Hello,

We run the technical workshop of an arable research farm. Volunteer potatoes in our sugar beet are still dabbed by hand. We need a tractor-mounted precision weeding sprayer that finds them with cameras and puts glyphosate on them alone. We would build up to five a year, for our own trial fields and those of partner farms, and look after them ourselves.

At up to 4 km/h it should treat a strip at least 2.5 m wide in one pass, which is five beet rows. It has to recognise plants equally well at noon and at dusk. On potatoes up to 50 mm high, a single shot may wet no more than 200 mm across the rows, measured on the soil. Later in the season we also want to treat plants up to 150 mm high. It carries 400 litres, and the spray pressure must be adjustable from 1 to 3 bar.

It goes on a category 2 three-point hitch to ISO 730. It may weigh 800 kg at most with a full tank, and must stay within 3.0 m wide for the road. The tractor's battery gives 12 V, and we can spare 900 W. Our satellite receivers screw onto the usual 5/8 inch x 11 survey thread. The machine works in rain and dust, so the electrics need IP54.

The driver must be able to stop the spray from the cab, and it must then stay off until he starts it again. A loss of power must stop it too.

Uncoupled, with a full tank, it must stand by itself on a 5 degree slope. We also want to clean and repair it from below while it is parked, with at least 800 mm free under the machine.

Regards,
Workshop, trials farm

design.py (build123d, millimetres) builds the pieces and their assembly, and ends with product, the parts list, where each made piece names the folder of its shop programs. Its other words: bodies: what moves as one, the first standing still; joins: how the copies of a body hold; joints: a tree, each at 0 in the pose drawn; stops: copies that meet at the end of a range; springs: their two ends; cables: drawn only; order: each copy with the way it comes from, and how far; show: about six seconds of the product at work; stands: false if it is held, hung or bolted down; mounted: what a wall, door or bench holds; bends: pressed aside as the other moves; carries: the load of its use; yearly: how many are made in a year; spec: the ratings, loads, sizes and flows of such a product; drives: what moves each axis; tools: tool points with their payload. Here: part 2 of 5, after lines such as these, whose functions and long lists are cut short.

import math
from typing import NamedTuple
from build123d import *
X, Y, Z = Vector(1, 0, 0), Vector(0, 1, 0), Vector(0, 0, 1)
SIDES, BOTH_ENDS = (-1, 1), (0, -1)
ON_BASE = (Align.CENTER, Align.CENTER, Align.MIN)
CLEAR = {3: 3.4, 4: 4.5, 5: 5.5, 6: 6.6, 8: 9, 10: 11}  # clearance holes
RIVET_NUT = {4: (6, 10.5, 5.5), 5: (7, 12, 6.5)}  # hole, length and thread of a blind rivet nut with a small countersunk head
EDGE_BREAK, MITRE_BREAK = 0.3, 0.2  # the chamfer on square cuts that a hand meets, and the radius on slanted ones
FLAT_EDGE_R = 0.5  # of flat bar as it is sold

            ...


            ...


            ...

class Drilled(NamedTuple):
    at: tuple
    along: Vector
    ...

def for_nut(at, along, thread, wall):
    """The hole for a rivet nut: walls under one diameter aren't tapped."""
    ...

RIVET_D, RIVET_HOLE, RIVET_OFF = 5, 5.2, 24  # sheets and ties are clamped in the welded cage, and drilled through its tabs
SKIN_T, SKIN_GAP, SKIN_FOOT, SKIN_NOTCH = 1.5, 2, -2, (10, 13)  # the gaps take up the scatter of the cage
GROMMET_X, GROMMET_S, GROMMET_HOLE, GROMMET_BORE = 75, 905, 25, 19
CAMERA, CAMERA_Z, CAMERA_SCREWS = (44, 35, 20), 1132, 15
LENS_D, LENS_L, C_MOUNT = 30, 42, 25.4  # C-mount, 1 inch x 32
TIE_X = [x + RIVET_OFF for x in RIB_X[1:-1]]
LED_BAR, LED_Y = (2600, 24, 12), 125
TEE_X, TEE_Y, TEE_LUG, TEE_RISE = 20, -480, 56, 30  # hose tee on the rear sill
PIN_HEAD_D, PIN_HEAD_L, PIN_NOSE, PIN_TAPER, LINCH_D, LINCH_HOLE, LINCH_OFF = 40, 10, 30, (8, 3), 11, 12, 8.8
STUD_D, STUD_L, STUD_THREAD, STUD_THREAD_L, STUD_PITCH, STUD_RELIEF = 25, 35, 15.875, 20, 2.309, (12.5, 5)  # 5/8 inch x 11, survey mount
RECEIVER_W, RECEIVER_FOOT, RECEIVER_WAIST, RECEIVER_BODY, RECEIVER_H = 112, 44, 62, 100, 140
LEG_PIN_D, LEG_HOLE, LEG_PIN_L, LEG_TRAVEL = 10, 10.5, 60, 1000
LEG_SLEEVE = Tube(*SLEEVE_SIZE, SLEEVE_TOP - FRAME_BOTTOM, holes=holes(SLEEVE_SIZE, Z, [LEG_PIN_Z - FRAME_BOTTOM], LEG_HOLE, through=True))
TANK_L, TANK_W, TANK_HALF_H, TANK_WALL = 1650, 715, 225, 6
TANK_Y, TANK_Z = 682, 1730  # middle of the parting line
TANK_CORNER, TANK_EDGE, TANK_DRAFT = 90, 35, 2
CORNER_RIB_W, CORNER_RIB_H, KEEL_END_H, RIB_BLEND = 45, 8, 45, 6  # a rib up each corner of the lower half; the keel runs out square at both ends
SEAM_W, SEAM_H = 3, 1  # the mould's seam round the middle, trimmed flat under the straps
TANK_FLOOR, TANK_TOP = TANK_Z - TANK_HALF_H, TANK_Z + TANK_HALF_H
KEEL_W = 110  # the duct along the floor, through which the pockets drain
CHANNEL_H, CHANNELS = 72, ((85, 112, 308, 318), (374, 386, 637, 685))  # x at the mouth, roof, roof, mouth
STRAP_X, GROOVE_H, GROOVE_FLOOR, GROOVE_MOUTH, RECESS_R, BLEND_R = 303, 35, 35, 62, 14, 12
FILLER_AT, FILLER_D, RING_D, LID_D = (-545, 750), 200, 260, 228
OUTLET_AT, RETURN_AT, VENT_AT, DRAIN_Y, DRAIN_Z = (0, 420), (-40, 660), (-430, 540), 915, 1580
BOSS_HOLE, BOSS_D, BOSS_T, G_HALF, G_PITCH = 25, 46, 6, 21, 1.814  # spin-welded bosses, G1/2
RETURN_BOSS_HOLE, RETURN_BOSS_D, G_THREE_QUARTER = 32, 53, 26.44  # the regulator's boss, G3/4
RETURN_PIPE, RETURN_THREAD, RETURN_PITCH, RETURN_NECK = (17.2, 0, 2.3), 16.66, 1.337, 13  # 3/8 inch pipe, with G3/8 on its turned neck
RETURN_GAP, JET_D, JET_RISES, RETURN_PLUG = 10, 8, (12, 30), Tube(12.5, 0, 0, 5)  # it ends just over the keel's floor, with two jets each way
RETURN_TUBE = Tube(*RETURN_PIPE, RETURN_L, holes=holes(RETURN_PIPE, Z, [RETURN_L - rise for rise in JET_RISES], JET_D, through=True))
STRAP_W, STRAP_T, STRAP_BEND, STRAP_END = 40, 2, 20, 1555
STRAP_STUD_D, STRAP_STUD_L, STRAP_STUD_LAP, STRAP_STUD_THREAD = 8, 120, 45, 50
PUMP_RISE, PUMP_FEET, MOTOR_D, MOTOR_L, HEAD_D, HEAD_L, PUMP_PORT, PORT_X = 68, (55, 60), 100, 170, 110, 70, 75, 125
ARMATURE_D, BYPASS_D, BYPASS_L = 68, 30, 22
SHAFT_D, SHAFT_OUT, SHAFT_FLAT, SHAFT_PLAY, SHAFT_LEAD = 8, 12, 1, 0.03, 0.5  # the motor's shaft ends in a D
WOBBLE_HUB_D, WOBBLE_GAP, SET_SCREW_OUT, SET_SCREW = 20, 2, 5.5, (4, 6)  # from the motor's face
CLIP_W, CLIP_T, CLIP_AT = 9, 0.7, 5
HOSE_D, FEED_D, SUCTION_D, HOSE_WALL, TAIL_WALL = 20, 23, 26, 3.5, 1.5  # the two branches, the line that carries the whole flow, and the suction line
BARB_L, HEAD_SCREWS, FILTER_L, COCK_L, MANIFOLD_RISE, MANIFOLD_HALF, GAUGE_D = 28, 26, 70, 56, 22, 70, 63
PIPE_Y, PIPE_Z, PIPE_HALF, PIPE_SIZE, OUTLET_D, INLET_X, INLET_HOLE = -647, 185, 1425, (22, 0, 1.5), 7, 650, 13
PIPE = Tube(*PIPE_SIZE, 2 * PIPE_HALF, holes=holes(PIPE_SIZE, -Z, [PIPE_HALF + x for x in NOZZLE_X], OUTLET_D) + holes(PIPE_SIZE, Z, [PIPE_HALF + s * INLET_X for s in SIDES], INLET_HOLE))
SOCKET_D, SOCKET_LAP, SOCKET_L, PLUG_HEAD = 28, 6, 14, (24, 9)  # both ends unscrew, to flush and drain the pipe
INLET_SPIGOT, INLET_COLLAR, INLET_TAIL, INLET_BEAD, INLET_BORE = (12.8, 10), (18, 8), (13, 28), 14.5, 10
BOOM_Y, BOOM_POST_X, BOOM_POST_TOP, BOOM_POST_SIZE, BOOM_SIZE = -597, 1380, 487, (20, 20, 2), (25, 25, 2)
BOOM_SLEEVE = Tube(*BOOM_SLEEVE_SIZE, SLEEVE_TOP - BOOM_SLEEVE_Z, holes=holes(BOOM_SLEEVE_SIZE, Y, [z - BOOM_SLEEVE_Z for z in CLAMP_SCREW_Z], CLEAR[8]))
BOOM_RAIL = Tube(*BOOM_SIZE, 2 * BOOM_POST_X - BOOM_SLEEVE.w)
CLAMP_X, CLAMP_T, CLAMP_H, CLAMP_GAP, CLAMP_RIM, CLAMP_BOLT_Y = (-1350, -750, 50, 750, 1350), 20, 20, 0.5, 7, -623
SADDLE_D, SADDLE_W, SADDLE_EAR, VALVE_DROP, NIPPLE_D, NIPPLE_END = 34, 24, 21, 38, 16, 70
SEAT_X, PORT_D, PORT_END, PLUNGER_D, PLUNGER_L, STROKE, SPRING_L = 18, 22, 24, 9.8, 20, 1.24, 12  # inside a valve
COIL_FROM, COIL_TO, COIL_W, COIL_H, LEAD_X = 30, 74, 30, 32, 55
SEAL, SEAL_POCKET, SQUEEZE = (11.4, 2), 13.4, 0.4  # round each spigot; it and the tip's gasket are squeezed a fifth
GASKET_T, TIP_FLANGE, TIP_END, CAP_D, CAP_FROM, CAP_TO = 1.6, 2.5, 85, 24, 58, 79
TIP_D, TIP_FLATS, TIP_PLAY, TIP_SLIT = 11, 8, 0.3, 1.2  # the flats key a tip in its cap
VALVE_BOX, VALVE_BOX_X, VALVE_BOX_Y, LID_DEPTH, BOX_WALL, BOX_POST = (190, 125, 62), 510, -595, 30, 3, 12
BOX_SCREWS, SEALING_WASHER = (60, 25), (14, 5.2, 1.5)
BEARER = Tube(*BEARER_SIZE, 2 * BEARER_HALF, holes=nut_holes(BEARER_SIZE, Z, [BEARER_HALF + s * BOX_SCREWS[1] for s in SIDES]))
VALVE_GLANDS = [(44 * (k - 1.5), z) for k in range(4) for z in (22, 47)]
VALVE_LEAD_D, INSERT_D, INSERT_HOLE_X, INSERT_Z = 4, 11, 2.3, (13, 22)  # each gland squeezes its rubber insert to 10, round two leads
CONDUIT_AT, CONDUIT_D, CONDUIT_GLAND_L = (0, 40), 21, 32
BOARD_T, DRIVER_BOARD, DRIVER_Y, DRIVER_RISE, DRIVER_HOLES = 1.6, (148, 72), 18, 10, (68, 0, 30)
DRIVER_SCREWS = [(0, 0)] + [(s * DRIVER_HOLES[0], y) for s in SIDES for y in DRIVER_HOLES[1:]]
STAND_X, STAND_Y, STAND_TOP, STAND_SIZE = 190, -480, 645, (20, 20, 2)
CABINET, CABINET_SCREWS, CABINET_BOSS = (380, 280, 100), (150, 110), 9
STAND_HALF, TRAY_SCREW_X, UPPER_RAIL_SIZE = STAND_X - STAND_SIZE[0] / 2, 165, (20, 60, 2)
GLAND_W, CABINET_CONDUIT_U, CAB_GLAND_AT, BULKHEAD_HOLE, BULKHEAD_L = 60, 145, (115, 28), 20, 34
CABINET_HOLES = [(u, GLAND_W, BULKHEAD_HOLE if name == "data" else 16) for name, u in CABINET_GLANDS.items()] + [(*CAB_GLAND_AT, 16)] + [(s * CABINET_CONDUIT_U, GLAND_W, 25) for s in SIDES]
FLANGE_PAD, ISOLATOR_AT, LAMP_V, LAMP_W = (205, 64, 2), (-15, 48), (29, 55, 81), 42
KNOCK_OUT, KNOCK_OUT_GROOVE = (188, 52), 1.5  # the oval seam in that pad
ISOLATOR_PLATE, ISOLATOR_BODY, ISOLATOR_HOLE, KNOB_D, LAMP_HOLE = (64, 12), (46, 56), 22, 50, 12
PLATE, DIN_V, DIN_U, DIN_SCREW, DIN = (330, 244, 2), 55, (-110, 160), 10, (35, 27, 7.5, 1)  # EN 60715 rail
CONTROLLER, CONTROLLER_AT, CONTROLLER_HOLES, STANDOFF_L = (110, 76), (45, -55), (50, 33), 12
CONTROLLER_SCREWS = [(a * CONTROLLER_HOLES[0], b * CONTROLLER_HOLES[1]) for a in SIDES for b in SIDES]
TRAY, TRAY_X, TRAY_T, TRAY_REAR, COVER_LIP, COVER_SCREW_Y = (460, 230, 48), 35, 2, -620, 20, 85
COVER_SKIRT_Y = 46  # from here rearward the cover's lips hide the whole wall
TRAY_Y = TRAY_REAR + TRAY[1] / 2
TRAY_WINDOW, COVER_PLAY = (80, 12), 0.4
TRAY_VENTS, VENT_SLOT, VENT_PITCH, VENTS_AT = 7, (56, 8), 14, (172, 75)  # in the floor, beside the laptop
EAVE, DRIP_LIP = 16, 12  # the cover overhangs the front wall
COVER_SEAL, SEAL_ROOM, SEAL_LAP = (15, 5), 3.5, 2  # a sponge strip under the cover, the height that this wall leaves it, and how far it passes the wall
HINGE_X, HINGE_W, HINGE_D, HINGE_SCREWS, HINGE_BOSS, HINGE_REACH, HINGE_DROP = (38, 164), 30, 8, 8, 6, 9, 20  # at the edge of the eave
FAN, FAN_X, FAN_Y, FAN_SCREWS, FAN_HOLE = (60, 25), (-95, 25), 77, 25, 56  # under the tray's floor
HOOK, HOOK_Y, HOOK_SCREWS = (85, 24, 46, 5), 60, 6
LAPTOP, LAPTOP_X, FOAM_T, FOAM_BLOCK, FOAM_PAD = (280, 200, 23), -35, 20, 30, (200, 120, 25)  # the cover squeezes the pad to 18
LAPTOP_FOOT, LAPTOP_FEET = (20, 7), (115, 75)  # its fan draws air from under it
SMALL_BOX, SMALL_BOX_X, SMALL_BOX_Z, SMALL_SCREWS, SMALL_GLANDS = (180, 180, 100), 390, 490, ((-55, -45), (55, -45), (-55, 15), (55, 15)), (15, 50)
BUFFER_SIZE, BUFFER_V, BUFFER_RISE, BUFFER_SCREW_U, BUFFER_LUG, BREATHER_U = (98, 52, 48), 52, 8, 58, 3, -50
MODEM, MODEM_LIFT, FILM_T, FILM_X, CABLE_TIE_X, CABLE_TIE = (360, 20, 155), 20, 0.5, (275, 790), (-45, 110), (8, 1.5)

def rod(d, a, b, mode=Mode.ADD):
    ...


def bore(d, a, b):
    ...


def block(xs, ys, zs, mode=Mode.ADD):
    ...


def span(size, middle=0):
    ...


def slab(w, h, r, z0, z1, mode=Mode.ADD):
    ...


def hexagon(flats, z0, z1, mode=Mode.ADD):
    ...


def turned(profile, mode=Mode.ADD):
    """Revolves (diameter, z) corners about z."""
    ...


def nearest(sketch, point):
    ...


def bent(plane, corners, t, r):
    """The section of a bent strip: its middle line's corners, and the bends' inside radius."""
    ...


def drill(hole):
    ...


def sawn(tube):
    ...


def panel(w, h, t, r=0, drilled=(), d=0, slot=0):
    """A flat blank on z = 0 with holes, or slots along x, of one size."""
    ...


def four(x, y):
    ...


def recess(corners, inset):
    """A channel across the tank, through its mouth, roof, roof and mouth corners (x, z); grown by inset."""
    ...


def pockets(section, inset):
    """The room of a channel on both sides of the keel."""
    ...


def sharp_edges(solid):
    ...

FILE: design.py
def tank_body(inset=0):
    """The tank's outside about the middle of its parting line, or, with inset, the room behind a wall of that thickness."""
    top, lean = TANK_HALF_H - inset, tan(TANK_DRAFT)
    levels = [(-top, top * lean), (0, 0), (top, top * lean)]
    with BuildPart() as part:
        for z, back in levels:
            with BuildSketch(Plane.XY.offset(z)):
                RectangleRounded(TANK_L - 2 * (back + inset), TANK_W - 2 * (back + inset), TANK_CORNER - back - inset)
        loft(ruled=True)
        fillet(part.edges().group_by(Axis.Z)[0] + part.edges().group_by(Axis.Z)[-1], TANK_EDGE - inset)
        floor, roof, groove = -TANK_HALF_H, CHANNEL_H - TANK_HALF_H, TANK_HALF_H - GROOVE_H
        for s in SIDES:
            seat = [(-GROOVE_MOUTH, TANK_HALF_H), (-GROOVE_FLOOR, groove), (GROOVE_FLOOR, groove), (GROOVE_MOUTH, TANK_HALF_H)]
            extrude(recess([(s * STRAP_X + x, z) for x, z in seat], inset), TANK_W, both=True, mode=Mode.SUBTRACT)
            for xs in CHANNELS:
                add(pockets(recess([(s * x, z) for x, z in zip(xs, (floor, roof, roof, floor))], inset), inset), mode=Mode.SUBTRACT)
        fillet(sharp_edges(part.part), BLEND_R - inset)
    return part.part


def in_tank(p): return Vector(p[0], p[1] - TANK_Y, TANK_HALF_H)


DRAIN_OUT = Vector(-cos(TANK_DRAFT), 0, -sin(TANK_DRAFT))
DRAIN_AT = Vector(-TANK_L / 2 + (TANK_Z - DRAIN_Z) * tan(TANK_DRAFT), DRAIN_Y - TANK_Y, DRAIN_Z - TANK_Z)
BOSS_SEATS = [(in_tank(OUTLET_AT) - Z * 2 * TANK_HALF_H, -Z), (in_tank(VENT_AT), Z), (DRAIN_AT, DRAIN_OUT)]
TANK_HOLES = [Drilled(tuple(p), -out, BOSS_HOLE, 3 * TANK_WALL) for p, out in BOSS_SEATS] + [Drilled(tuple(in_tank(RETURN_AT)), -Z, RETURN_BOSS_HOLE, 3 * TANK_WALL)]


def tank_rib(root, face, top, wide, round_foot):
    """A rib that stands out along x from `root` to `face`, and leans with the wall from the floor up to `top`."""
    floor = 1 - TANK_HALF_H
    with BuildPart(mode=Mode.PRIVATE) as rib:
        with BuildSketch(Plane.XZ) as side:
            foot, head = ((face + z * tan(TANK_DRAFT), z) for z in (floor, top))
            Polygon((root, floor), foot, head, (root, top), align=None)
            fillet(nearest(side, foot), round_foot)
            fillet(nearest(side, head), RIB_BLEND + 1)
        extrude(amount=wide / 2, both=True)
        fillet([e for e in sharp_edges(rib.part) if e.center().X > root + 1], RIB_BLEND)
    return rib.part


def make_tank():
    corner_rib = tank_rib(TANK_CORNER / 3, TANK_CORNER + CORNER_RIB_H, -1, CORNER_RIB_W, TANK_EDGE)
    keel_end = tank_rib(TANK_L / 2 - 2 * TANK_EDGE, TANK_L / 2 + 1, KEEL_END_H - TANK_HALF_H, KEEL_W, 2 * RIB_BLEND)
    with BuildPart() as part:
        add(tank_body())
        with Locations(*[Location((a * (TANK_L / 2 - TANK_CORNER), b * (TANK_W / 2 - TANK_CORNER)), math.degrees(math.atan2(b, a))) for a, b in four(1, 1)]):
            add(corner_rib)
        with PolarLocations(0, 2):
            add(keel_end)
        with BuildSketch():
            RectangleRounded(TANK_L + 2 * SEAM_H, TANK_W + 2 * SEAM_H, TANK_CORNER + SEAM_H)
            with Locations(*[(s * STRAP_X, 0) for s in SIDES]):
                Rectangle(STRAP_W + 2 * SEAM_W, 2 * TANK_W, mode=Mode.SUBTRACT)
        extrude(amount=SEAM_W / 2, both=True)
        add(tank_body(TANK_WALL), mode=Mode.SUBTRACT)
        bore(FILLER_D, in_tank(FILLER_AT) + Z, in_tank(FILLER_AT) - Z * 2 * TANK_WALL)
        for hole in TANK_HOLES:
            drill(hole)
    return part.part


STRAP_Y, STRAP_TOP, STRAP_R = (TANK_W + STRAP_T) / 2, TANK_TOP - GROOVE_H + STRAP_T / 2, STRAP_BEND + STRAP_T / 2  # its middle line


def make_tank_strap():
    """Round-edged flat bar, which cuts neither the tank nor a hand."""
    with BuildPart() as part:
        with BuildLine(Plane.YZ) as path:
            FilletPolyline((-STRAP_Y, STRAP_END), (-STRAP_Y, STRAP_TOP), (STRAP_Y, STRAP_TOP), (STRAP_Y, STRAP_END), radius=STRAP_R)
        with BuildSketch(Plane((0, -STRAP_Y, STRAP_END), x_dir=X, z_dir=Z)):
            RectangleRounded(STRAP_W, STRAP_T, FLAT_EDGE_R)
        sweep(path=path.wire())
    return part.part


def make_strap_stud():
    with BuildPart() as part:
        rod(STRAP_STUD_D, (0, 0, 0), (0, 0, -STRAP_STUD_L))
    return part.part


def make_return_pipe():
    """It takes the regulator's return under the liquid. It is screwed in until its jets point along the keel, which links all five bays of the floor and leads away from the outlet."""
    with BuildPart() as part:
        add(sawn(RETURN_TUBE))
        with BuildSketch(Plane.YZ):
            Circle(RETURN_TUBE.w)
            Circle(RETURN_THREAD / 2, mode=Mode.SUBTRACT)
        extrude(amount=RETURN_NECK, mode=Mode.SUBTRACT)
    return part.part


def make_return_plug(): return sawn(RETURN_PLUG)


# ---------------------------------------------------------------- boom
def make_boom_rail(): return sawn(BOOM_RAIL)
def make_boom_sleeve(): return sawn(BOOM_SLEEVE)
def make_box_bearer(): return sawn(BEARER)
def make_spray_pipe(): return sawn(PIPE)


INLET_TOP = INLET_COLLAR[1] + INLET_TAIL[1]
INLET_PROFILE = [(INLET_TAIL[0] - 1, INLET_TOP), (INLET_BEAD, INLET_TOP - 5), (INLET_BEAD, INLET_TOP - 6), (INLET_TAIL[0], INLET_TOP - 8), (INLET_TAIL[0], INLET_COLLAR[1]),
                 INLET_COLLAR, (INLET_COLLAR[0], 0), (INLET_SPIGOT[0], 0), (INLET_SPIGOT[0], -INLET_SPIGOT[1])]


def make_pipe_inlet():
    with BuildPart() as part:
        turned([(INLET_BORE, INLET_TOP), *INLET_PROFILE, (INLET_BORE, -INLET_SPIGOT[1])])
    return part.part


CLAMP_BOLT = Drilled((CLAMP_BOLT_Y - PIPE_Y, CLAMP_H, CLAMP_T / 2), -Y, CLEAR[6], CLAMP_H + 4)


def make_clamp_half():
    """One bolt draws two halves onto both the pipe (on the origin) and the boom rail."""
    rail, near = BOOM_Y - PIPE_Y, -PIPE.w / 2 - CLAMP_RIM
    with BuildPart() as part:
        with BuildSketch() as section:
            with Locations((near, CLAMP_GAP)):
                Rectangle(rail + BOOM_RAIL.w / 2 + CLAMP_RIM - near, CLAMP_H - CLAMP_GAP, align=Align.MIN)
            fillet(section.vertices().group_by(Axis.Y)[-1], CLAMP_RIM)
            Circle(PIPE.w / 2, mode=Mode.SUBTRACT)
            with Locations((rail, 0)):
                RectangleRounded(BOOM_RAIL.w, BOOM_RAIL.h, BOOM_RAIL.corner, mode=Mode.SUBTRACT)
        extrude(amount=CLAMP_T)
        drill(CLAMP_BOLT)
    return part.part


def make_valve_driver_board(): return panel(*DRIVER_BOARD, BOARD_T, 0, DRIVER_SCREWS, 3.2)


# ---------------------------------------------------------------- cabinet
def make_controller_board(): return panel(*CONTROLLER, BOARD_T, 0, CONTROLLER_SCREWS, 3.2)


STANDOFFS = [(CONTROLLER_AT[0] + u, CONTROLLER_AT[1] + v) for u, v in CONTROLLER_SCREWS]
DIN_SCREWS = [(DIN_U[0] + DIN_SCREW, DIN_V), (DIN_U[1] - DIN_SCREW, DIN_V)]
STANDOFF_D, CLINCH_D = 4.2, 5.4


def make_mounting_plate():
    with BuildPart() as part:
        with BuildSketch():
            RectangleRounded(*PLATE[:2], 5)
            for spots, d in ((four(*CABINET_SCREWS), CLEAR[5]), (STANDOFFS, STANDOFF_D), (DIN_SCREWS, CLINCH_D)):
                with Locations(*spots):
                    Circle(d / 2, mode=Mode.SUBTRACT)
        extrude(amount=PLATE[2])
    return part.part


COVER_SCREW_Z, HOOK_SCREW_Z, WINDOW_Z = TRAY[2] - 11, 11, 17
TRAY_NUTS = [for_nut((a * TRAY[0] / 2, -COVER_SCREW_Y, COVER_SCREW_Z), X * -a, 4, TRAY_T) for a in SIDES] + [
    for_nut((-TRAY[0] / 2, y, HOOK_SCREW_Z), X, 4, TRAY_T) for y in span(2 * HOOK_SCREWS, HOOK_Y)]
FAN_NUTS = [Drilled((x + s * FAN_SCREWS, FAN_Y + s * FAN_SCREWS, TRAY_T), -Z, CLINCH_D, TRAY_T + 3) for x in FAN_X for s in SIDES]
COVER_Z = TRAY[2] + TRAY_T  # its underside
FRONT_WALL_H, HINGE_Y = COVER_Z - SEAL_ROOM, TRAY[1] / 2 + EAVE
HINGE_SCREW_X = [x + s * HINGE_SCREWS for x in HINGE_X for s in SIDES]


def make_laptop_tray():
    w, d, h = TRAY
    with BuildPart() as part:
        for plane, long, wide, far_h in ((Plane.XZ, w, d, h), (Plane.YZ, d, w, FRONT_WALL_H)):
            e = (long - TRAY_T) / 2
            extrude(bent(plane, [(-e, h), (-e, TRAY_T / 2), (e, TRAY_T / 2), (e, far_h)], TRAY_T, TRAY_T), wide / 2 - 2 * TRAY_T, both=True)
        with BuildSketch(Plane.YZ):  # the leads pass at both ends
            with Locations((0, WINDOW_Z)):
                SlotOverall(*TRAY_WINDOW)
        extrude(amount=w, both=True, mode=Mode.SUBTRACT)
        with BuildSketch():  # the vents open downward, out of the rain, and drain the tray
            with Locations(VENTS_AT), GridLocations(VENT_PITCH, 0, TRAY_VENTS, 1):
                SlotOverall(*VENT_SLOT, rotation=90)
        extrude(amount=TRAY_T, mode=Mode.SUBTRACT)
        for x in FAN_X:  # the fans blow filtered air under the laptop, and its exhaust leaves by the vents
            bore(FAN_HOLE, (x, FAN_Y, 0), (x, FAN_Y, TRAY_T))
        for x in HINGE_SCREW_X:
            bore(CLEAR[4], (x, d / 2, COVER_Z - HINGE_DROP), (x, d / 2 - TRAY_T, COVER_Z - HINGE_DROP))
        for s in SIDES:
            bore(CLEAR[5], (s * TRAY_SCREW_X - TRAY_X, STAND_Y - TRAY_Y, 0), (s * TRAY_SCREW_X - TRAY_X, STAND_Y - TRAY_Y, TRAY_T))
        for hole in TRAY_NUTS + FAN_NUTS:
            drill(hole)
    return part.part


def make_tray_cover(edge_break=EDGE_BREAK):
    """Lipped on all four sides; in front it presses its seal on the wall, and drips clear of it."""
    (w, d), top = (side + 2 * (COVER_PLAY + TRAY_T) for side in TRAY[:2]), COVER_Z + TRAY_T / 2
    side, rear, hem, bend = (w - TRAY_T) / 2, (TRAY_T - d) / 2, TRAY_T / 2, 1.5 * TRAY_T
    front = EAVE - rear

    def hinge_notches():
        for x in HINGE_X:
            block(span(HINGE_W + 2 * TRAY_T, x), (front - bend - TRAY_T / 2, front + TRAY_T), (0, COVER_Z + TRAY_T), Mode.SUBTRACT)

    def break_edges(strip):
        if edge_break:
            chamfer([e for e in sharp_edges(strip.part) if e.length > bend], edge_break)

    with BuildPart() as side_lips:
        extrude(bent(Plane.XZ.offset(bend - front), [(-side, hem), (-side, top), (side, top), (side, hem)], TRAY_T, TRAY_T), front - rear - 2 * bend, dir=-Y)
        block(span(w), (-COVER_SKIRT_Y, front), (0, top - COVER_LIP - TRAY_T), Mode.SUBTRACT)
        break_edges(side_lips)
        hinge_notches()
    with BuildPart() as part:
        extrude(bent(Plane.YZ, [(rear, hem), (rear, top), (front, top), (front, COVER_Z + TRAY_T - DRIP_LIP)], TRAY_T, TRAY_T), w / 2 - 2 * TRAY_T, both=True)
        hinge_notches()
        break_edges(part)
        add(side_lips.part)
        bore(CLEAR[4], (-TRAY[0], -COVER_SCREW_Y, COVER_SCREW_Z), (TRAY[0], -COVER_SCREW_Y, COVER_SCREW_Z))
        for x in HINGE_SCREW_X:
            bore(CLEAR[4], (x, HINGE_Y - HINGE_REACH, COVER_Z), (x, HINGE_Y - HINGE_REACH, COVER_Z + TRAY_T))
    return part.part


HOOK_HOLES = [Drilled((0, y, 0), -X, CLEAR[4], HOOK[3] + 3) for y in span(2 * HOOK_SCREWS)]


def make_cable_hook():
    reach, wide, high, t = HOOK
    with BuildPart() as part:
        extrude(bent(Plane.XZ, [(-t / 2, -9), (-t / 2, 14), (-reach, 14), (-reach, high + 4)], t, t), wide / 2, both=True)
        for hole in HOOK_HOLES:
            drill(hole)
    return part.part


def make_foam_corner():
    """It fills the room between a corner of the laptop (on the origin) and the tray's wall."""
    with BuildPart() as part:
        with BuildSketch():
            with Locations((FOAM_BLOCK / 2, (TRAY[1] - LAPTOP[1]) / 2 - 2 * TRAY_T)):
                Rectangle(1.5 * FOAM_BLOCK, FOAM_BLOCK, align=Align.MAX)
            Rectangle(2 * FOAM_BLOCK, 2 * FOAM_BLOCK, align=Align.MAX, mode=Mode.SUBTRACT)
        extrude(amount=FOAM_T)
    return part.part


def make_foam_pad(): return panel(*FOAM_PAD, 10)

def make_rain_film():
    e, top = (MODEM[1] + FILM_T) / 2, MODEM[2] + FILM_T / 2
    with BuildPart() as part:
        extrude(bent(Plane.YZ, [(-e, 0), (-e, top), (e, top), (e, 0)], FILM_T, 4), (FILM_X[1] - FILM_X[0]) / 2, both=True)
    return part.part


# ---------------------------------------------------------------- standard parts
HEADS = {"ISO4762": {5: (8.5, 5)}, "ISO7380": {4: (7.6, 2.2), 5: (9.5, 2.75)},
         "ISO7045": {3: (5.6, 2.4), 4: (8, 3.1)}, "ISO4017": {6: (10, 4), 8: (13, 5.3), 10: (16, 6.4)}}
NYLOCS = {5: (8, 4.7, 6.3), 6: (10, 5.2, 7), 8: (13, 6.8, 9.2), 10: (16, 8.4, 11.4)}


def make_screw(standard, d, length):
    wide, high = HEADS[standard][d]
    with BuildPart() as part:
        rod(d, (0, 0, -length), (0, 0, 0))
        if standard == "ISO4017":
            hexagon(wide, 0, high)
        elif standard == "ISO4762":
            rod(wide, (0, 0, 0), (0, 0, high))
            hexagon(0.8 * d, high / 2, high, Mode.SUBTRACT)
        else:
            turned([(0, 0), (wide, 0), (wide, 0.3 * high), (0.6 * wide, high), (0, high)])
            hexagon(0.6 * d, high / 2, high, Mode.SUBTRACT)
    return part.part


def make_set_screw(d, length):
    with BuildPart() as part:
        turned([(0, 0), (d, 0), (d, 0.12 * d - length), (0.76 * d, -length), (0, -length)])
        hexagon(d / 2, -0.4 * length, 0, Mode.SUBTRACT)
    return part.part


def make_lock_nut(d):
    flats, high, ring = NYLOCS[d]
    with BuildPart() as part:
        hexagon(flats, 0, high)
        rod(0.94 * flats, (0, 0, high), (0, 0, ring))
        bore(d, (0, 0, 0), (0, 0, ring))
    return part.part


def make_ring(outside, inside, high):
    with BuildPart() as part:
        rod(outside, (0, 0, 0), (0, 0, high))
        bore(inside, (0, 0, 0), (0, 0, high))
    return part.part


WELD_NUT_H = 6.5


def make_plain_nut(flats, d, high):
    with BuildPart() as part:
        hexagon(flats, 0, high)
        bore(d, (0, 0, 0), (0, 0, high))
    return part.part


def make_rivet_nut(d, wall):
    """As set: its head flush with z = 0, and its bulge behind the wall."""
    hole, long, thread = RIVET_NUT[d]
    with BuildPart() as part:
        turned([(d + 0.4, 0), (hole + 1, 0), (hole, -0.5), (hole, -wall), (hole + 2, -wall), (hole + 2, -wall - 1.2), (hole, -wall - 1.2), (hole, -long), (d, -long), (d, thread - long), (d + 0.4, thread - long)])
    return part.part


def make_clinch_nut():
    with BuildPart() as part:
        turned([(4, -0.9), (CLINCH_D, -0.9), (CLINCH_D, 0), (7.9, 0), (7.9, 2), (4, 2)])
    return part.part


def make_laptop_foot():
    d, high = LAPTOP_FOOT
    with BuildPart() as part:
        turned([(0, 0), (d, 0), (0.84 * d, -high), (0, -high)])
    return part.part


def make_window_grommet():
    long, high = TRAY_WINDOW
    with BuildPart() as part:
        for grow, z0, z1, mode in ((5, 0, 1.5, Mode.ADD), (0, -TRAY_T, 0, Mode.ADD), (3, -TRAY_T - 1.5, -TRAY_T, Mode.ADD), (-4, -TRAY_T - 1.5, 1.5, Mode.SUBTRACT)):
            with BuildSketch(Plane.XY.offset(z0)):
                SlotOverall(long + grow, high + grow)
            extrude(amount=z1 - z0, mode=mode)
    return part.part


def make_box_breather():
    with BuildPart() as part:
        rod(12, (0, 0, -8), (0, 0, 0))
        hexagon(17, 0, 7)
    return part.part


def make_rivet(grip):
    with BuildPart() as part:
        turned([(0, 3), (4.5, 2.4), (8.75, 0), (RIVET_D, 0), (RIVET_D, -grip), (8.75, -grip), (4.5, -grip - 2.4), (0, -grip - 3)])
    return part.part


GLAND_L = 25


def make_gland():
    with BuildPart() as part:
        turned([(0, -8), (16, -8), (16, 0), (15.2, 0), (15.2, 5.5), (21.2, 5.5), (21.2, 20), (15.2, GLAND_L), (0, GLAND_L)])
        hexagon(19, 0, 3.5)
        bore(10, (0, 0, -8), (0, 0, GLAND_L))
    return part.part


def make_gland_insert():
    with BuildPart() as part:
        rod(INSERT_D, (0, 0, INSERT_Z[0]), (0, 0, INSERT_Z[1]))
        for s in SIDES:
            bore(VALVE_LEAD_D, (s * INSERT_HOLE_X, 0, INSERT_Z[0]), (s * INSERT_HOLE_X, 0, INSERT_Z[1]))
    return part.part


def make_blanking_pin():
    with BuildPart() as part:
        turned([(0, INSERT_Z[0]), (3, INSERT_Z[0]), (VALVE_LEAD_D + 0.1, INSERT_Z[0] + 1), (VALVE_LEAD_D + 0.1, GLAND_L + 3), (0, GLAND_L + 3)])
    return part.part


def make_usb_bulkhead():
    """A sealed socket with the laptop's plug screwed onto it; its own short lead goes to the controller."""
    with BuildPart() as part:
        turned([(0, -10), (BULKHEAD_HOLE, -10), (BULKHEAD_HOLE, 0), (25, 0), (25, 4), (18, 4), (18, 7), (23, 7), (23, 19), (16, 21), (10, BULKHEAD_L), (0, BULKHEAD_L)])
    return part.part


def make_conduit_gland():
    with BuildPart() as part:
        turned([(17, -8), (25, -8), (25, 5), (33, 5), (33, CONDUIT_GLAND_L - 5), (27, CONDUIT_GLAND_L), (17, CONDUIT_GLAND_L)])
        hexagon(30, 0, 5)
        bore(17, (0, 0, 0), (0, 0, 5))
    return part.part


def make_grommet():
    with BuildPart() as part:
        turned([(GROMMET_BORE, 3), (30, 3), (33, 0), (GROMMET_HOLE, 0), (GROMMET_HOLE, -SKIN_T), (28, -SKIN_T), (26, -SKIN_T - 3), (GROMMET_BORE, -SKIN_T - 3)])
    return part.part


# ---------------------------------------------------------------- bought: hitch and legs
def make_hitch_ball(pin_d, ball):
    d, wide = ball
    with BuildPart() as part:
        Sphere(d / 2)
        Cylinder(pin_d / 2 + 3, wide)
        Box(d, d, wide, mode=Mode.INTERSECT)
        Cylinder(pin_d / 2 + 0.2, wide, mode=Mode.SUBTRACT)
    return part.part


def make_linchpin(pin_d):
    with BuildPart() as part:
        turned([(0, -28), (8, -28), (LINCH_D, -25), (LINCH_D, pin_d / 2), (16, pin_d / 2), (16, 27), (0, 27)])
    return part.part


def make_linchpin_ring():
    with BuildPart() as part:
        Torus(21, 1.75)
    return part.part


BAIL_WIRE, BAIL_PIVOT, BAIL_SWING = 2.5, 4.5, 100


def make_leg_pin():
    with BuildPart() as part:
        turned([(0, -LEG_PIN_L), (LEG_PIN_D - 3, -LEG_PIN_L), (LEG_PIN_D, 2 - LEG_PIN_L), (LEG_PIN_D, 0), (15, 0), (15, 2 * BAIL_PIVOT), (0, 2 * BAIL_PIVOT)])
        bore(BAIL_WIRE + 0.2, (0, -8, BAIL_PIVOT), (0, 8, BAIL_PIVOT))
    return part.part


def make_leg_pin_bail():
    """A doubled spring wire from the pin's head, round the sleeve and over the pin's tip."""
    wire, reach, head, tip = BAIL_WIRE, LEG_SLEEVE.w / 2 + 7, BAIL_PIVOT, 7 - LEG_PIN_L
    head_y, tip_y = 9.5, (LEG_PIN_D + wire) / 2
    with BuildPart() as part:
        with BuildLine() as path:
            FilletPolyline((0, 2, head), (0, head_y, head), (reach, head_y, head), (reach, tip_y, tip), (0, tip_y, tip), radius=2)
            ThreePointArc((0, tip_y, tip), (-tip_y, 0, tip), (0, -tip_y, tip))
            FilletPolyline((0, -tip_y, tip), (reach, -tip_y, tip), (reach, -head_y, head), (0, -head_y, head), (0, -2, head), radius=2)
        with BuildSketch(Plane((0, 2, head), z_dir=Y)):
            Circle(wire / 2)
        sweep(path=path.wire())
    return part.part


# ---------------------------------------------------------------- bought: valves; the pipe's axis is x
def under_pipe(d):
    """A disc round the spigot, down to the floor of the seal's pocket, which follows the pipe."""
    with BuildPart(mode=Mode.PRIVATE) as disc:
        rod(d, (0, 0, 0), (0, 0, -PIPE.w))
        rod(PIPE.w + 2 * (SEAL[1] - SQUEEZE), (-d, 0, 0), (d, 0, 0), Mode.INTERSECT)
    return disc.part


def make_saddle_seal():
    with BuildPart() as part:
        add(under_pipe(SEAL[0]))
        bore(PIPE.w - 2 * SQUEEZE, (-SADDLE_W, 0, 0), (SADDLE_W, 0, 0))
        bore(OUTLET_D, (0, 0, 0), (0, 0, -PIPE.w))
    return part.part


def make_nozzle_body():
    z, r = -VALVE_DROP, PIPE.w / 2
    with BuildPart() as part:
        rod(SADDLE_D, (-SADDLE_W / 2, 0, 0), (SADDLE_W / 2, 0, 0))
        block(span(16), (-SADDLE_EAR - 6, SADDLE_EAR), (-9, 0))
        block(span(SADDLE_D), span(2 * SADDLE_D), (-CLAMP_GAP, SADDLE_D), Mode.SUBTRACT)
        rod(PORT_D, (0, 0, -r), (0, 0, 1 - CAP_FROM))
        bore(PIPE.w, (-SADDLE_W, 0, 0), (SADDLE_W, 0, 0))
        add(under_pipe(SEAL_POCKET), mode=Mode.SUBTRACT)
        rod(OUTLET_D - 0.2, (0, 0, -r - 3), (0, 0, 3 - r))
        rod(NIPPLE_D, (0, 0, z), (0, 0, -NIPPLE_END))
        rod(PORT_D, (0, 0, z), (PORT_END, 0, z))
        bore(17, (12, 0, z), (PORT_END, 0, z))  # the valve's chamber
        rod(7, (12, 0, z), (SEAT_X, 0, z))  # its seat
        bore(4, (0, 0, 0), (0, 0, z + 4.5))
        bore(3.5, (-2, 0, z + 6.3), (13, 0, z + 6.3))
        bore(3, (-2, 0, z), (SEAT_X, 0, z))
        bore(4, (0, 0, z + 1.8), (0, 0, -NIPPLE_END))
        bore(4, (0, -SADDLE_EAR, 0), (0, -SADDLE_EAR, -9))
    return part.part


SADDLE_SCREW_Z = 7


def make_saddle_strap():
    with BuildPart() as part:
        rod(SADDLE_D, (-SADDLE_W / 2, 0, 0), (SADDLE_W / 2, 0, 0))
        block(span(16), (-SADDLE_EAR - 6, SADDLE_EAR), (0, SADDLE_SCREW_Z))
        block(span(SADDLE_D), span(2 * SADDLE_D), (-SADDLE_D, -CLAMP_GAP), Mode.SUBTRACT)
        block(span(SADDLE_D), (-SADDLE_D, 0), (-SADDLE_D, CLAMP_GAP), Mode.SUBTRACT)
        bore(PIPE.w, (-SADDLE_W, 0, 0), (SADDLE_W, 0, 0))
        bore(CLEAR[4], (0, -SADDLE_EAR, 0), (0, -SADDLE_EAR, SADDLE_D))
    return part.part


CORE_X = SEAT_X + PLUNGER_L + STROKE
SPRING_END = SEAT_X + PLUNGER_L + SPRING_L


def make_valve_coil():
    """Ring nut, guide tube, core and coil, along x from the nozzle's axis."""
    with BuildPart() as part:
        block((COIL_FROM, COIL_TO), span(COIL_W), span(COIL_H))
        fillet(part.edges().filter_by(Axis.X), 4)
        rod(31, (13, 0, 0), (PORT_END + 3, 0, 0))
        rod(20, (PORT_END, 0, 0), (COIL_FROM, 0, 0))
        rod(9, (LEAD_X, 0, 0), (LEAD_X, COIL_W / 2 + 2, 0))
        bore(PORT_D, (0, 0, 0), (PORT_END, 0, 0))
        bore(PLUNGER_D + 0.2, (0, 0, 0), (CORE_X, 0, 0))
        bore(5.6, (0, 0, 0), (SPRING_END, 0, 0))
    return part.part


def make_valve_plunger():
    with BuildPart() as part:
        rod(PLUNGER_D, (SEAT_X, 0, 0), (SEAT_X + PLUNGER_L, 0, 0))
    return part.part


def make_valve_spring(): return make_ring(5, 4, SPRING_L)
def make_tip_gasket(): return make_ring(NIPPLE_D - 1, 6, GASKET_T + SQUEEZE)


TIP_SEAT = NIPPLE_END + GASKET_T


def make_spray_tip():
    """The slit lies along the boom, between the flats, and the fan spreads that way: 146 wide on the soil."""
    seat = -TIP_SEAT - TIP_FLANGE
    with BuildPart() as part:
        turned([(4, -TIP_SEAT), (15, -TIP_SEAT), (15, seat), (TIP_D, seat), (TIP_D, 2 - TIP_END), (7, -TIP_END), (1.1, -TIP_END), (1.1, 2 - TIP_END), (4, 4 - TIP_END)])
        for s in SIDES:
            block(span(TIP_D), (s * TIP_FLATS / 2, s * TIP_D), (-TIP_END, seat), Mode.SUBTRACT)
        block(span(2 * TIP_D), span(TIP_SLIT), (-TIP_END, 1 - TIP_END), Mode.SUBTRACT)
    return part.part


def make_nozzle_cap():
    """Its lugs stop it with the slot for the tip's flats along the boom."""
    seat, hole = -TIP_SEAT - TIP_FLANGE, TIP_D + TIP_PLAY
    with BuildPart() as part:
        turned([(NIPPLE_D, -CAP_FROM), (CAP_D + 2, -CAP_FROM), (CAP_D + 2, -CAP_FROM - 7), (CAP_D - 2, -CAP_FROM - 8), (CAP_D - 3, -CAP_TO), (hole, -CAP_TO), (hole, seat), (NIPPLE_D, seat)])
        for s in SIDES:
            block(span(hole), (s * (TIP_FLATS + TIP_PLAY) / 2, s * (hole / 2 + 1)), (-CAP_TO, seat))
            block(span(3), (s * 9, s * 18), (4 - CAP_TO, -CAP_FROM))
    return part.part


def make_pipe_socket():
    """The pipe ends on z = 0."""
    with BuildPart() as part:
        turned([(PIPE.w + 0.2, -SOCKET_LAP), (SOCKET_D, -SOCKET_LAP), (SOCKET_D, SOCKET_L), (G_HALF, SOCKET_L), (G_HALF, 1), (PIPE.w - 2 * PIPE.wall, 1), (PIPE.w - 2 * PIPE.wall, 0), (PIPE.w + 0.2, 0)])
    return part.part


def make_pipe_plug():
    with BuildPart() as part:
        hexagon(PLUG_HEAD[0], 0, PLUG_HEAD[1])
        rod(G_HALF, (0, 0, -STEM_L), (0, 0, 0))
    return part.part


# ---------------------------------------------------------------- bought: tank fittings, pump and filters
def hose_bore(hose): return hose - 2 * HOSE_WALL
def tail_bore(hose): return hose_bore(hose) - 2 * TAIL_WALL


def barb(hose, a, way):
    """A hose tail from a, with its passage."""
    a, d = Vector(a), hose_bore(hose)
    rod(d, a, a + way * BARB_L)
    rod(d + 1.5, a + way * (BARB_L - 8), a + way * (BARB_L - 4))
    bore(tail_bore(hose), a, a + way * BARB_L)


def make_hose_end(hose):
    """The length of a hose that lies over a tail, which stretches it by 3 %."""
    return make_ring(hose, 0.97 * hose_bore(hose), BARB_L - 2)


def make_hose_clip(hose):
    with BuildPart() as part:
        rod(hose + 2 * CLIP_T, (0, 0, 0), (0, 0, CLIP_W))
        block((hose / 2, hose / 2 + 7), span(12), (0, CLIP_W))
        rod(7, (hose / 2 + 3.5, 0, CLIP_W / 2), (hose / 2 + 3.5, 11, CLIP_W / 2))
        bore(hose - 0.4, (0, 0, 0), (0, 0, CLIP_W))
    return part.part


STEM_L, PASSAGE = 10, 13


def make_tank_boss(hole, flange, thread):
    with BuildPart() as part:
        turned([(thread, BOSS_T), (flange - 4, BOSS_T), (flange, 0), (hole, 0), (hole, -TANK_WALL), (thread, -TANK_WALL)])
    return part.part


def make_drain_neck():
    with BuildPart() as part:
        turned([(PASSAGE, -STEM_L), (G_HALF, -STEM_L), (G_HALF, 0), (80, 0), (80, 8), (50, 14), (33, 14), (33, 45), (PASSAGE, 45)])
    return part.part


def make_drain_cap():
    with BuildPart() as part:
        hexagon(46, 22, 58)
        chamfer(part.edges().group_by(Axis.Z)[-1], 2)
        bore(33, (0, 0, 22), (0, 0, 45))
    return part.part


def make_vent():
    with BuildPart() as part:
        with BuildLine() as path:
            FilletPolyline((0, 0, 0), (0, 0, 48), (-80, 0, 48), radius=28)
        with BuildSketch():
            Circle(6)
        sweep(path=path.wire())
        rod(G_HALF, (0, 0, -STEM_L), (0, 0, 0))
        hexagon(27, 0, 6)
        rod(34, (-92, 0, 15), (-92, 0, 58))
        with BuildSketch():
            Circle(4)
        sweep(path=path.wire(), mode=Mode.SUBTRACT)
        bore(8, (0, 0, -STEM_L), (0, 0, 0))
        bore(26, (-92, 0, 15), (-92, 0, 54))
    return part.part


NECK_D, NECK_H, RING_T, LID_H = 216, 28, 5, 52


def make_filler_ring():
    with BuildPart() as part:
        turned([(FILLER_D - 8, -TANK_WALL), (FILLER_D - 0.5, -TANK_WALL), (FILLER_D - 0.5, 0), (RING_D, 0), (RING_D, RING_T), (NECK_D, RING_T), (NECK_D, NECK_H), (FILLER_D + 4, NECK_H), (FILLER_D + 4, NECK_H - 3), (FILLER_D - 8, NECK_H - 3)])
    return part.part


def make_filler_basket():
    with BuildPart() as part:
        turned([(0, -180), (160, -180), (FILLER_D - 9, NECK_H - 3), (FILLER_D + 3, NECK_H - 3), (FILLER_D + 3, NECK_H), (FILLER_D - 13, NECK_H), (156, -178), (0, -178)])
        with Locations((0, 0, -179)), GridLocations(0, 14, 1, 7):
            Box(110, 4, 4, mode=Mode.SUBTRACT)
    return part.part


def make_tank_lid():
    with BuildPart() as part:
        turned([(NECK_D, 11), (LID_D, 11), (LID_D, NECK_H + 6), (LID_D - 50, LID_H), (40, LID_H), (40, LID_H - 8), (LID_D - 54, LID_H - 5), (FILLER_D - 10, NECK_H), (NECK_D, NECK_H)])
        with Locations((0, 0, LID_H)), PolarLocations(72, 6):
            Box(36, 14, 20)
    return part.part


def make_lid_breather():
    with BuildPart() as part:
        turned([(0, LID_H - 8), (40, LID_H - 8), (40, LID_H), (90, LID_H), (84, LID_H + 14), (0, LID_H + 17)])
    return part.part


def make_cock_body():
    """Ball valve along z: its stem end screws in below z = 0, and its other end is a socket."""
    with BuildPart() as part:
        turned([(PASSAGE, -STEM_L), (G_HALF, -STEM_L), (G_HALF, 0), (30, 0), (30, 10), (36, 14), (36, COCK_L - 14), (30, COCK_L - 10), (30, COCK_L), (G_HALF, COCK_L), (G_HALF, COCK_L - STEM_L - 1), (PASSAGE, COCK_L - STEM_L - 1)])
        rod(28, (10, 0, COCK_L / 2), (20, 0, COCK_L / 2))
        bore(22, (-12, 0, COCK_L / 2), (17, 0, COCK_L / 2))
        bore(10, (0, 0, COCK_L / 2), (20, 0, COCK_L / 2))
    return part.part


def make_cock_plug():
    z = COCK_L / 2
    with BuildPart() as part:
        rod(21.9, (-12, 0, z), (17, 0, z))
        rod(9.9, (17, 0, z), (21, 0, z))
        rod(18, (20, 0, z), (27, 0, z))
        block((22, 27), span(12), (z, z + 45))
        bore(PASSAGE, (0, 0, 0), (0, 0, COCK_L))
    return part.part


def make_hose_tail():
    with BuildPart() as part:
        rod(G_HALF, (0, 0, -STEM_L), (0, 0, 0))
        hexagon(24, 0, 6)
        barb(FEED_D, (0, 0, 6), Z)
        bore(PASSAGE, (0, 0, -STEM_L), (0, 0, 6))
    return part.part


STRAINER_L, STRAINER_PORT = 78, 22


def make_suction_strainer():
    with BuildPart() as part:
        turned([(PASSAGE, -STEM_L), (G_HALF, -STEM_L), (G_HALF, 0), (42, 0), (42, STRAINER_L), (0, STRAINER_L), (0, STRAINER_L - 4), (36, STRAINER_L - 4), (36, 5), (PASSAGE, 5)])
        barb(SUCTION_D, (19, 0, STRAINER_PORT), X)
        bore(tail_bore(SUCTION_D), (0, 0, STRAINER_PORT), (23, 0, STRAINER_PORT))
    return part.part


def make_pressure_filter():
    with BuildPart() as part:
        rod(G_HALF, (0, 0, -STEM_L), (0, 0, 0))
        rod(34, (0, 0, 0), (0, 0, FILTER_L))
        rod(52, (-20, 0, FILTER_L / 2), (110, 0, FILTER_L / 2))
        bore(44, (-14, 0, FILTER_L / 2), (105, 0, FILTER_L / 2))
        barb(FEED_D, (0, 0, FILTER_L), Z)
        bore(PASSAGE, (0, 0, -STEM_L), (0, 0, FILTER_L))
    return part.part


GAUGE_SEAT = MANIFOLD_RISE + 20


def make_regulator():
    """Its return port, on the origin, screws into the tank and takes the return pipe; the pump feeds it from +y."""
    z = MANIFOLD_RISE
    with BuildPart() as part:
        rod(30, (0, -MANIFOLD_HALF, z), (0, MANIFOLD_HALF / 2, z))
        rod(34, (0, 0, 0), (0, 0, GAUGE_SEAT))
        rod(G_THREE_QUARTER, (0, 0, -STEM_L), (0, 0, 0))
        rod(26, (0, 0, z), (-50, 0, z))
        rod(40, (-50, 0, z), (-75, 0, z))
        barb(FEED_D, (0, MANIFOLD_HALF / 2, z), Y)
        bore(PASSAGE, (0, -MANIFOLD_HALF, z), (0, MANIFOLD_HALF / 2, z))
        bore(G_HALF, (0, -MANIFOLD_HALF, z), (0, STEM_L + 1 - MANIFOLD_HALF, z))
        bore(PASSAGE, (0, 0, -STEM_L), (0, 0, z - 8))
        bore(RETURN_THREAD, (0, 0, -STEM_L), (0, 0, 1))
        bore(PASSAGE, (0, 0, GAUGE_SEAT), (0, 0, GAUGE_SEAT - STEM_L - 1))
        bore(4, (0, 0, z), (0, 0, GAUGE_SEAT))
    return part.part


GAUGE_RISE = 40


def make_gauge():
    with BuildPart() as part:
        rod(GAUGE_D, (-12, 0, GAUGE_RISE), (14, 0, GAUGE_RISE))
        rod(PASSAGE, (0, 0, -STEM_L), (0, 0, GAUGE_RISE / 2))
        hexagon(16, 0, 6)
        bore(GAUGE_D - 8, (10, 0, GAUGE_RISE), (14, 0, GAUGE_RISE))
    return part.part


def make_gauge_dial():
    with BuildPart() as part:
        rod(GAUGE_D - 8, (10, 0, GAUGE_RISE), (12, 0, GAUGE_RISE))
        block((12, 13), span(1.5), (GAUGE_RISE - 5, GAUGE_RISE + 20))
        for a in range(-135, 136, 45):
            with Locations(Plane((12, 24 * sin(a), GAUGE_RISE + 24 * cos(a)), x_dir=(0, sin(a), cos(a)), z_dir=X)):
                Box(5, 1, 1, mode=Mode.SUBTRACT)
    return part.part


def make_hose_tee():
    with BuildPart() as part:
        block(span(36), span(20), (0, TEE_RISE + 12))
        block((0, TEE_LUG + 8), span(20), (0, 4))
        for hose, way, start in ((HOSE_D, X, 18), (HOSE_D, -X, 18), (FEED_D, Z, 12)):
            barb(hose, Z * TEE_RISE + way * start, way)
            bore(tail_bore(hose), Z * TEE_RISE, Z * TEE_RISE + way * start)
        bore(CLEAR[5], (TEE_LUG, 0, 0), (TEE_LUG, 0, 4))
    return part.part


FOOT_RISE, MOTOR_END = 14, MOTOR_L / 2
BEARING_X = (-MOTOR_END + 4, MOTOR_END - 11)


def make_pump_motor():
    """Case with its magnets, bearing seats, base plate and rubber feet; the shaft lies along x."""
    with BuildPart() as part:
        rod(MOTOR_D, (-MOTOR_END, 0, 0), (MOTOR_END, 0, 0))
        block(span(100), span(50), (10 - PUMP_RISE, -MOTOR_D / 3))
        block(span(2 * PUMP_FEET[0] + 20), span(2 * PUMP_FEET[1] + 20), (10 - PUMP_RISE, FOOT_RISE - PUMP_RISE))
        for x, y in four(*PUMP_FEET):
            rod(20, (x, y, -PUMP_RISE), (x, y, FOOT_RISE - PUMP_RISE))
            bore(CLEAR[5], (x, y, -PUMP_RISE), (x, y, FOOT_RISE - PUMP_RISE))
        bore(ARMATURE_D + 2, (-MOTOR_END + 14, 0, 0), (MOTOR_END - 14, 0, 0))
        bore(14, (-MOTOR_END + 2, 0, 0), (MOTOR_END, 0, 0))
        for x in BEARING_X:
            bore(22, (x, 0, 0), (x + 7, 0, 0))
        for y, z in four(HEAD_SCREWS, HEAD_SCREWS):
            bore(5, (MOTOR_END, y, z), (MOTOR_END - 14, y, z))
    return part.part


FLAT_Z, SET_SCREW_X = (SHAFT_D - SHAFT_PLAY) / 2 - SHAFT_FLAT, MOTOR_END + SET_SCREW_OUT


def d_section(d):
    """The shaft's end or its bore, at the motor's face, with the flat on top."""
    with BuildSketch(Plane.YZ.offset(MOTOR_END), mode=Mode.PRIVATE) as section:
        Circle(d / 2)
        with Locations((0, d - SHAFT_FLAT)):
            Rectangle(d, d, mode=Mode.SUBTRACT)
    return section.sketch


def make_pump_rotor():
    """Armature, commutator, and the shaft with its two ball bearings."""
    with BuildPart() as part:
        extrude(d_section(SHAFT_D - SHAFT_PLAY), SHAFT_OUT, dir=X)
        chamfer(part.faces().sort_by(Axis.X)[-1].edges(), SHAFT_LEAD)
        rod(SHAFT_D, (BEARING_X[0], 0, 0), (MOTOR_END, 0, 0))
        for x in BEARING_X:
            rod(21.9, (x + 0.05, 0, 0), (x + 6.95, 0, 0))
        rod(ARMATURE_D, (40 - MOTOR_END, 0, 0), (MOTOR_END - 30, 0, 0))
        rod(32, (19 - MOTOR_END, 0, 0), (37 - MOTOR_END, 0, 0))
    return part.part


def make_wobble_plate():
    """It slides on by hand until the shaft's end meets the floor of its bore, so that no press loads the motor's bearings. The flat drives it, and a set screw on the flat keeps it."""
    with BuildPart() as part:
        rod(WOBBLE_HUB_D, (MOTOR_END + WOBBLE_GAP, 0, 0), (MOTOR_END + SHAFT_OUT, 0, 0))
        rod(56, (MOTOR_END + 9, 0, 0.3), (MOTOR_END + 17, 0, -0.3))  # it leans away from the set screw's key
        extrude(d_section(SHAFT_D), SHAFT_OUT, dir=X, mode=Mode.SUBTRACT)
        chamfer(part.faces().sort_by(Axis.X)[0].inner_wires()[0].edges(), SHAFT_LEAD)
        bore(SET_SCREW[0], (SET_SCREW_X, 0, 0), (SET_SCREW_X, 0, WOBBLE_HUB_D))
    return part.part


def make_pump_head():
    """The boss on its end holds the bypass valve, which opens from outlet to inlet at 4 bar, ahead of the filter."""
    with BuildPart() as part:
        rod(HEAD_D, (MOTOR_END, 0, 0), (MOTOR_END + HEAD_L, 0, 0))
        chamfer(part.edges().filter_by(GeomType.CIRCLE).sort_by(Axis.X)[-1], 8)
        rod(30, (PORT_X, -PUMP_PORT, 0), (PORT_X, PUMP_PORT, 0))
        rod(BYPASS_D, (MOTOR_END + HEAD_L, 0, 0), (MOTOR_END + HEAD_L + BYPASS_L, 0, 0))
        rod(BYPASS_D / 3, (MOTOR_END + HEAD_L, 0, 0), (MOTOR_END + HEAD_L + BYPASS_L + 8, 0, 0))
        barb(SUCTION_D, (PORT_X, -PUMP_PORT, 0), -Y)
        bore(62, (MOTOR_END, 0, 0), (MOTOR_END + 22, 0, 0))
        bore(60, (MOTOR_END + 26, 0, 0), (MOTOR_END + 52, 0, 0))
        bore(PASSAGE, (PORT_X, -PUMP_PORT, 0), (PORT_X, PUMP_PORT, 0))
        for y, z in four(HEAD_SCREWS, HEAD_SCREWS):
            bore(CLEAR[5], (MOTOR_END, y, z), (MOTOR_END + HEAD_L, y, z))
        bore(G_HALF, (PORT_X, PUMP_PORT, 0), (PORT_X, PUMP_PORT - STEM_L - 1, 0))
    return part.part


# ---------------------------------------------------------------- bought: cameras, lights and receiver
def make_camera():
    with BuildPart() as part:
        slab(*CAMERA[:2], 3, 0, CAMERA[2])
        bore(C_MOUNT, (0, 0, 0), (0, 0, 5))
        block(span(12), (-CAMERA[1] / 2 - 12, 0), span(6, CAMERA[2] / 2))
        for s in SIDES:
            bore(3, (s * CAMERA_SCREWS, 0, CAMERA[2]), (s * CAMERA_SCREWS, 0, CAMERA[2] - 6))
    return part.part


def make_lens():
    with BuildPart() as part:
        turned([(0, 4), (C_MOUNT, 4), (C_MOUNT, 0), (LENS_D, 0), (LENS_D, -14), (LENS_D + 2, -14), (LENS_D + 2, -26), (LENS_D, -26), (LENS_D, -LENS_L), (LENS_D - 5, -LENS_L), (LENS_D - 8, 4 - LENS_L), (0, 4 - LENS_L)])
    return part.part


def make_led_bar():
    long, wide, high = LED_BAR
    with BuildPart() as part:
        block(span(long), span(wide), (-high, 0))
        fillet(part.edges().filter_by(Axis.X).group_by(Axis.Z)[0], 6)
        for x in TIE_X:
            bore(CLEAR[5], (x, 0, 0), (x, 0, -high))
    return part.part


def make_receiver():
    with BuildPart() as part:
        for z, w in ((0, RECEIVER_FOOT), (RECEIVER_WAIST, RECEIVER_W), (RECEIVER_BODY, RECEIVER_W)):
            with BuildSketch(Plane.XY.offset(z)):
                RectangleRounded(w, w, 0.25 * w)
        loft(ruled=True)
        with Locations((0, 0, (RECEIVER_WAIST + RECEIVER_BODY) / 2)), PolarLocations(RECEIVER_W / 2, 4):
            Box(4, 36, RECEIVER_BODY - RECEIVER_WAIST - 8, mode=Mode.SUBTRACT)
        bore(STUD_THREAD, (0, 0, 0), (0, 0, STUD_THREAD_L + 3))
    return part.part


def make_receiver_dome():
    with BuildPart() as part:
        rod(RECEIVER_W + 6, (0, 0, RECEIVER_BODY), (0, 0, RECEIVER_H))
        fillet(part.edges().filter_by(GeomType.CIRCLE).sort_by(Axis.Z)[-1], 14)
    return part.part


def make_receiver_flap():
    """The rubber flap over its sockets, on a slanted side."""
    slope = Vector((RECEIVER_W - RECEIVER_FOOT) / 2, 0, RECEIVER_WAIST).normalized()
    with BuildPart() as part:
        with BuildSketch(Plane((RECEIVER_FOOT / 2, 0, 0), x_dir=Y, z_dir=Y.cross(slope))) as plan:
            Polygon((-12, 8), (12, 8), (23, 52), (-23, 52), align=None)
            fillet(plan.vertices(), 4)
        extrude(amount=3)
    return part.part


# ---------------------------------------------------------------- bought: enclosures (z points out of the open side) and electrics
def lid_posts(size): return four(size[0] / 2 - BOX_POST, size[1] / 2 - BOX_POST)


def tub(size):
    w, h, d = size
    slab(w, h, 8, 0, d)
    slab(w - 2 * BOX_WALL, h - 2 * BOX_WALL, 5, BOX_WALL, d, Mode.SUBTRACT)
    for u, v in lid_posts(size):
        block((u - math.copysign(6, u), math.copysign(w / 2 - 2.5, u)), (v - math.copysign(6, v), math.copysign(h / 2 - 2.5, v)), (0, d))


def enclosure(size, fixings, rise):
    tub(size)
    for u, v in lid_posts(size):
        bore(4, (u, v, size[2]), (u, v, size[2] - 14))
    for u, v in fixings:
        rod(14, (u, v, 0), (u, v, rise))
        bore(CLEAR[5], (u, v, 0), (u, v, rise))


LID_SINK, LID_NOTCH = 6, 20


def make_lid(size, notched=False):
    """Its outer face lies on z = 0. A notched lid has its screws in open corners."""
    w, h, _ = size
    with BuildPart() as part:
        tub((w, h, LID_DEPTH))
        chamfer(part.faces().sort_by(Axis.Z)[0].outer_wire().edges(), 2)
        if notched:
            with Locations(*four((w - LID_NOTCH) / 2 - BOX_WALL, (h - LID_NOTCH) / 2 - BOX_WALL)):
                Box(LID_NOTCH, LID_NOTCH, LID_SINK + BOX_WALL, align=ON_BASE)
            with BuildSketch():
                with Locations(*four(w / 2, h / 2)):
                    RectangleRounded(2 * LID_NOTCH, 2 * LID_NOTCH, LID_NOTCH - BOX_POST)
            extrude(amount=LID_SINK, mode=Mode.SUBTRACT)
        for u, v in lid_posts(size):
            bore(CLEAR[4], (u, v, 0), (u, v, LID_DEPTH))
            bore(11, (u, v, 0), (u, v, LID_SINK))
    return part.part


CABINET_SIDE = -CABINET[0] / 2 - FLANGE_PAD[2]


def make_cabinet():
    w, h, d = CABINET
    with BuildPart() as part:
        enclosure(CABINET, four(*CABINET_SCREWS), CABINET_BOSS - SEALING_WASHER[2])
        block((CABINET_SIDE, -w / 2), span(FLANGE_PAD[0]), span(FLANGE_PAD[1], ISOLATOR_AT[1]))
        with BuildSketch(Plane.YZ.offset(CABINET_SIDE)):
            with Locations((0, ISOLATOR_AT[1])):
                SlotOverall(*KNOCK_OUT)
                SlotOverall(*(side - 2 * KNOCK_OUT_GROOVE for side in KNOCK_OUT), mode=Mode.SUBTRACT)
        extrude(amount=FLANGE_PAD[2] / 2, mode=Mode.SUBTRACT)
        for v, out in four(FLANGE_PAD[0] / 2 - 9, FLANGE_PAD[1] / 2 - 8):
            bore(7, (CABINET_SIDE, v, ISOLATOR_AT[1] + out), (-w / 2, v, ISOLATOR_AT[1] + out))
        for u, out, hole in CABINET_HOLES:
            bore(hole, (u, -h / 2, out), (u, BOX_WALL - h / 2, out))
        for (v, out), hole in [(ISOLATOR_AT, ISOLATOR_HOLE)] + [((v, LAMP_W), LAMP_HOLE) for v in LAMP_V]:
            bore(hole, (CABINET_SIDE, v, out), (BOX_WALL - w / 2, v, out))
    return part.part

def make_small_box():
    with BuildPart() as part:
        enclosure(SMALL_BOX, SMALL_SCREWS, BOX_WALL)
        block(span(2 * BUFFER_SCREW_U + 16), span(BUFFER_SIZE[1], BUFFER_V), (0, BOX_WALL + BUFFER_RISE))
        for s in SIDES:
            bore(4, (s * BUFFER_SCREW_U, BUFFER_V, 1.5), (s * BUFFER_SCREW_U, BUFFER_V, BOX_WALL + BUFFER_RISE))
        for u, hole in [(u, 16) for u in SMALL_GLANDS] + [(BREATHER_U, 12)]:
            bore(hole, (u, -SMALL_BOX[1] / 2, GLAND_W), (u, BOX_WALL - SMALL_BOX[1] / 2, GLAND_W))
    return part.part


def make_valve_box(side):
    w, h, d = VALVE_BOX
    with BuildPart() as part:
        enclosure(VALVE_BOX, four(*BOX_SCREWS), BOX_WALL)
        for u, v in DRIVER_SCREWS:
            rod(7, (u, v + DRIVER_Y, 0), (u, v + DRIVER_Y, DRIVER_RISE))
            bore(3, (u, v + DRIVER_Y, BOX_WALL), (u, v + DRIVER_Y, DRIVER_RISE))
        for u, z in VALVE_GLANDS:
            bore(16, (u, -h / 2, z), (u, BOX_WALL - h / 2, z))
        bore(25, (-side * w / 2, *CONDUIT_AT), (-side * (w / 2 - BOX_WALL), *CONDUIT_AT))
    return part.part


ISOLATOR_WALL = BOX_WALL + FLANGE_PAD[2]
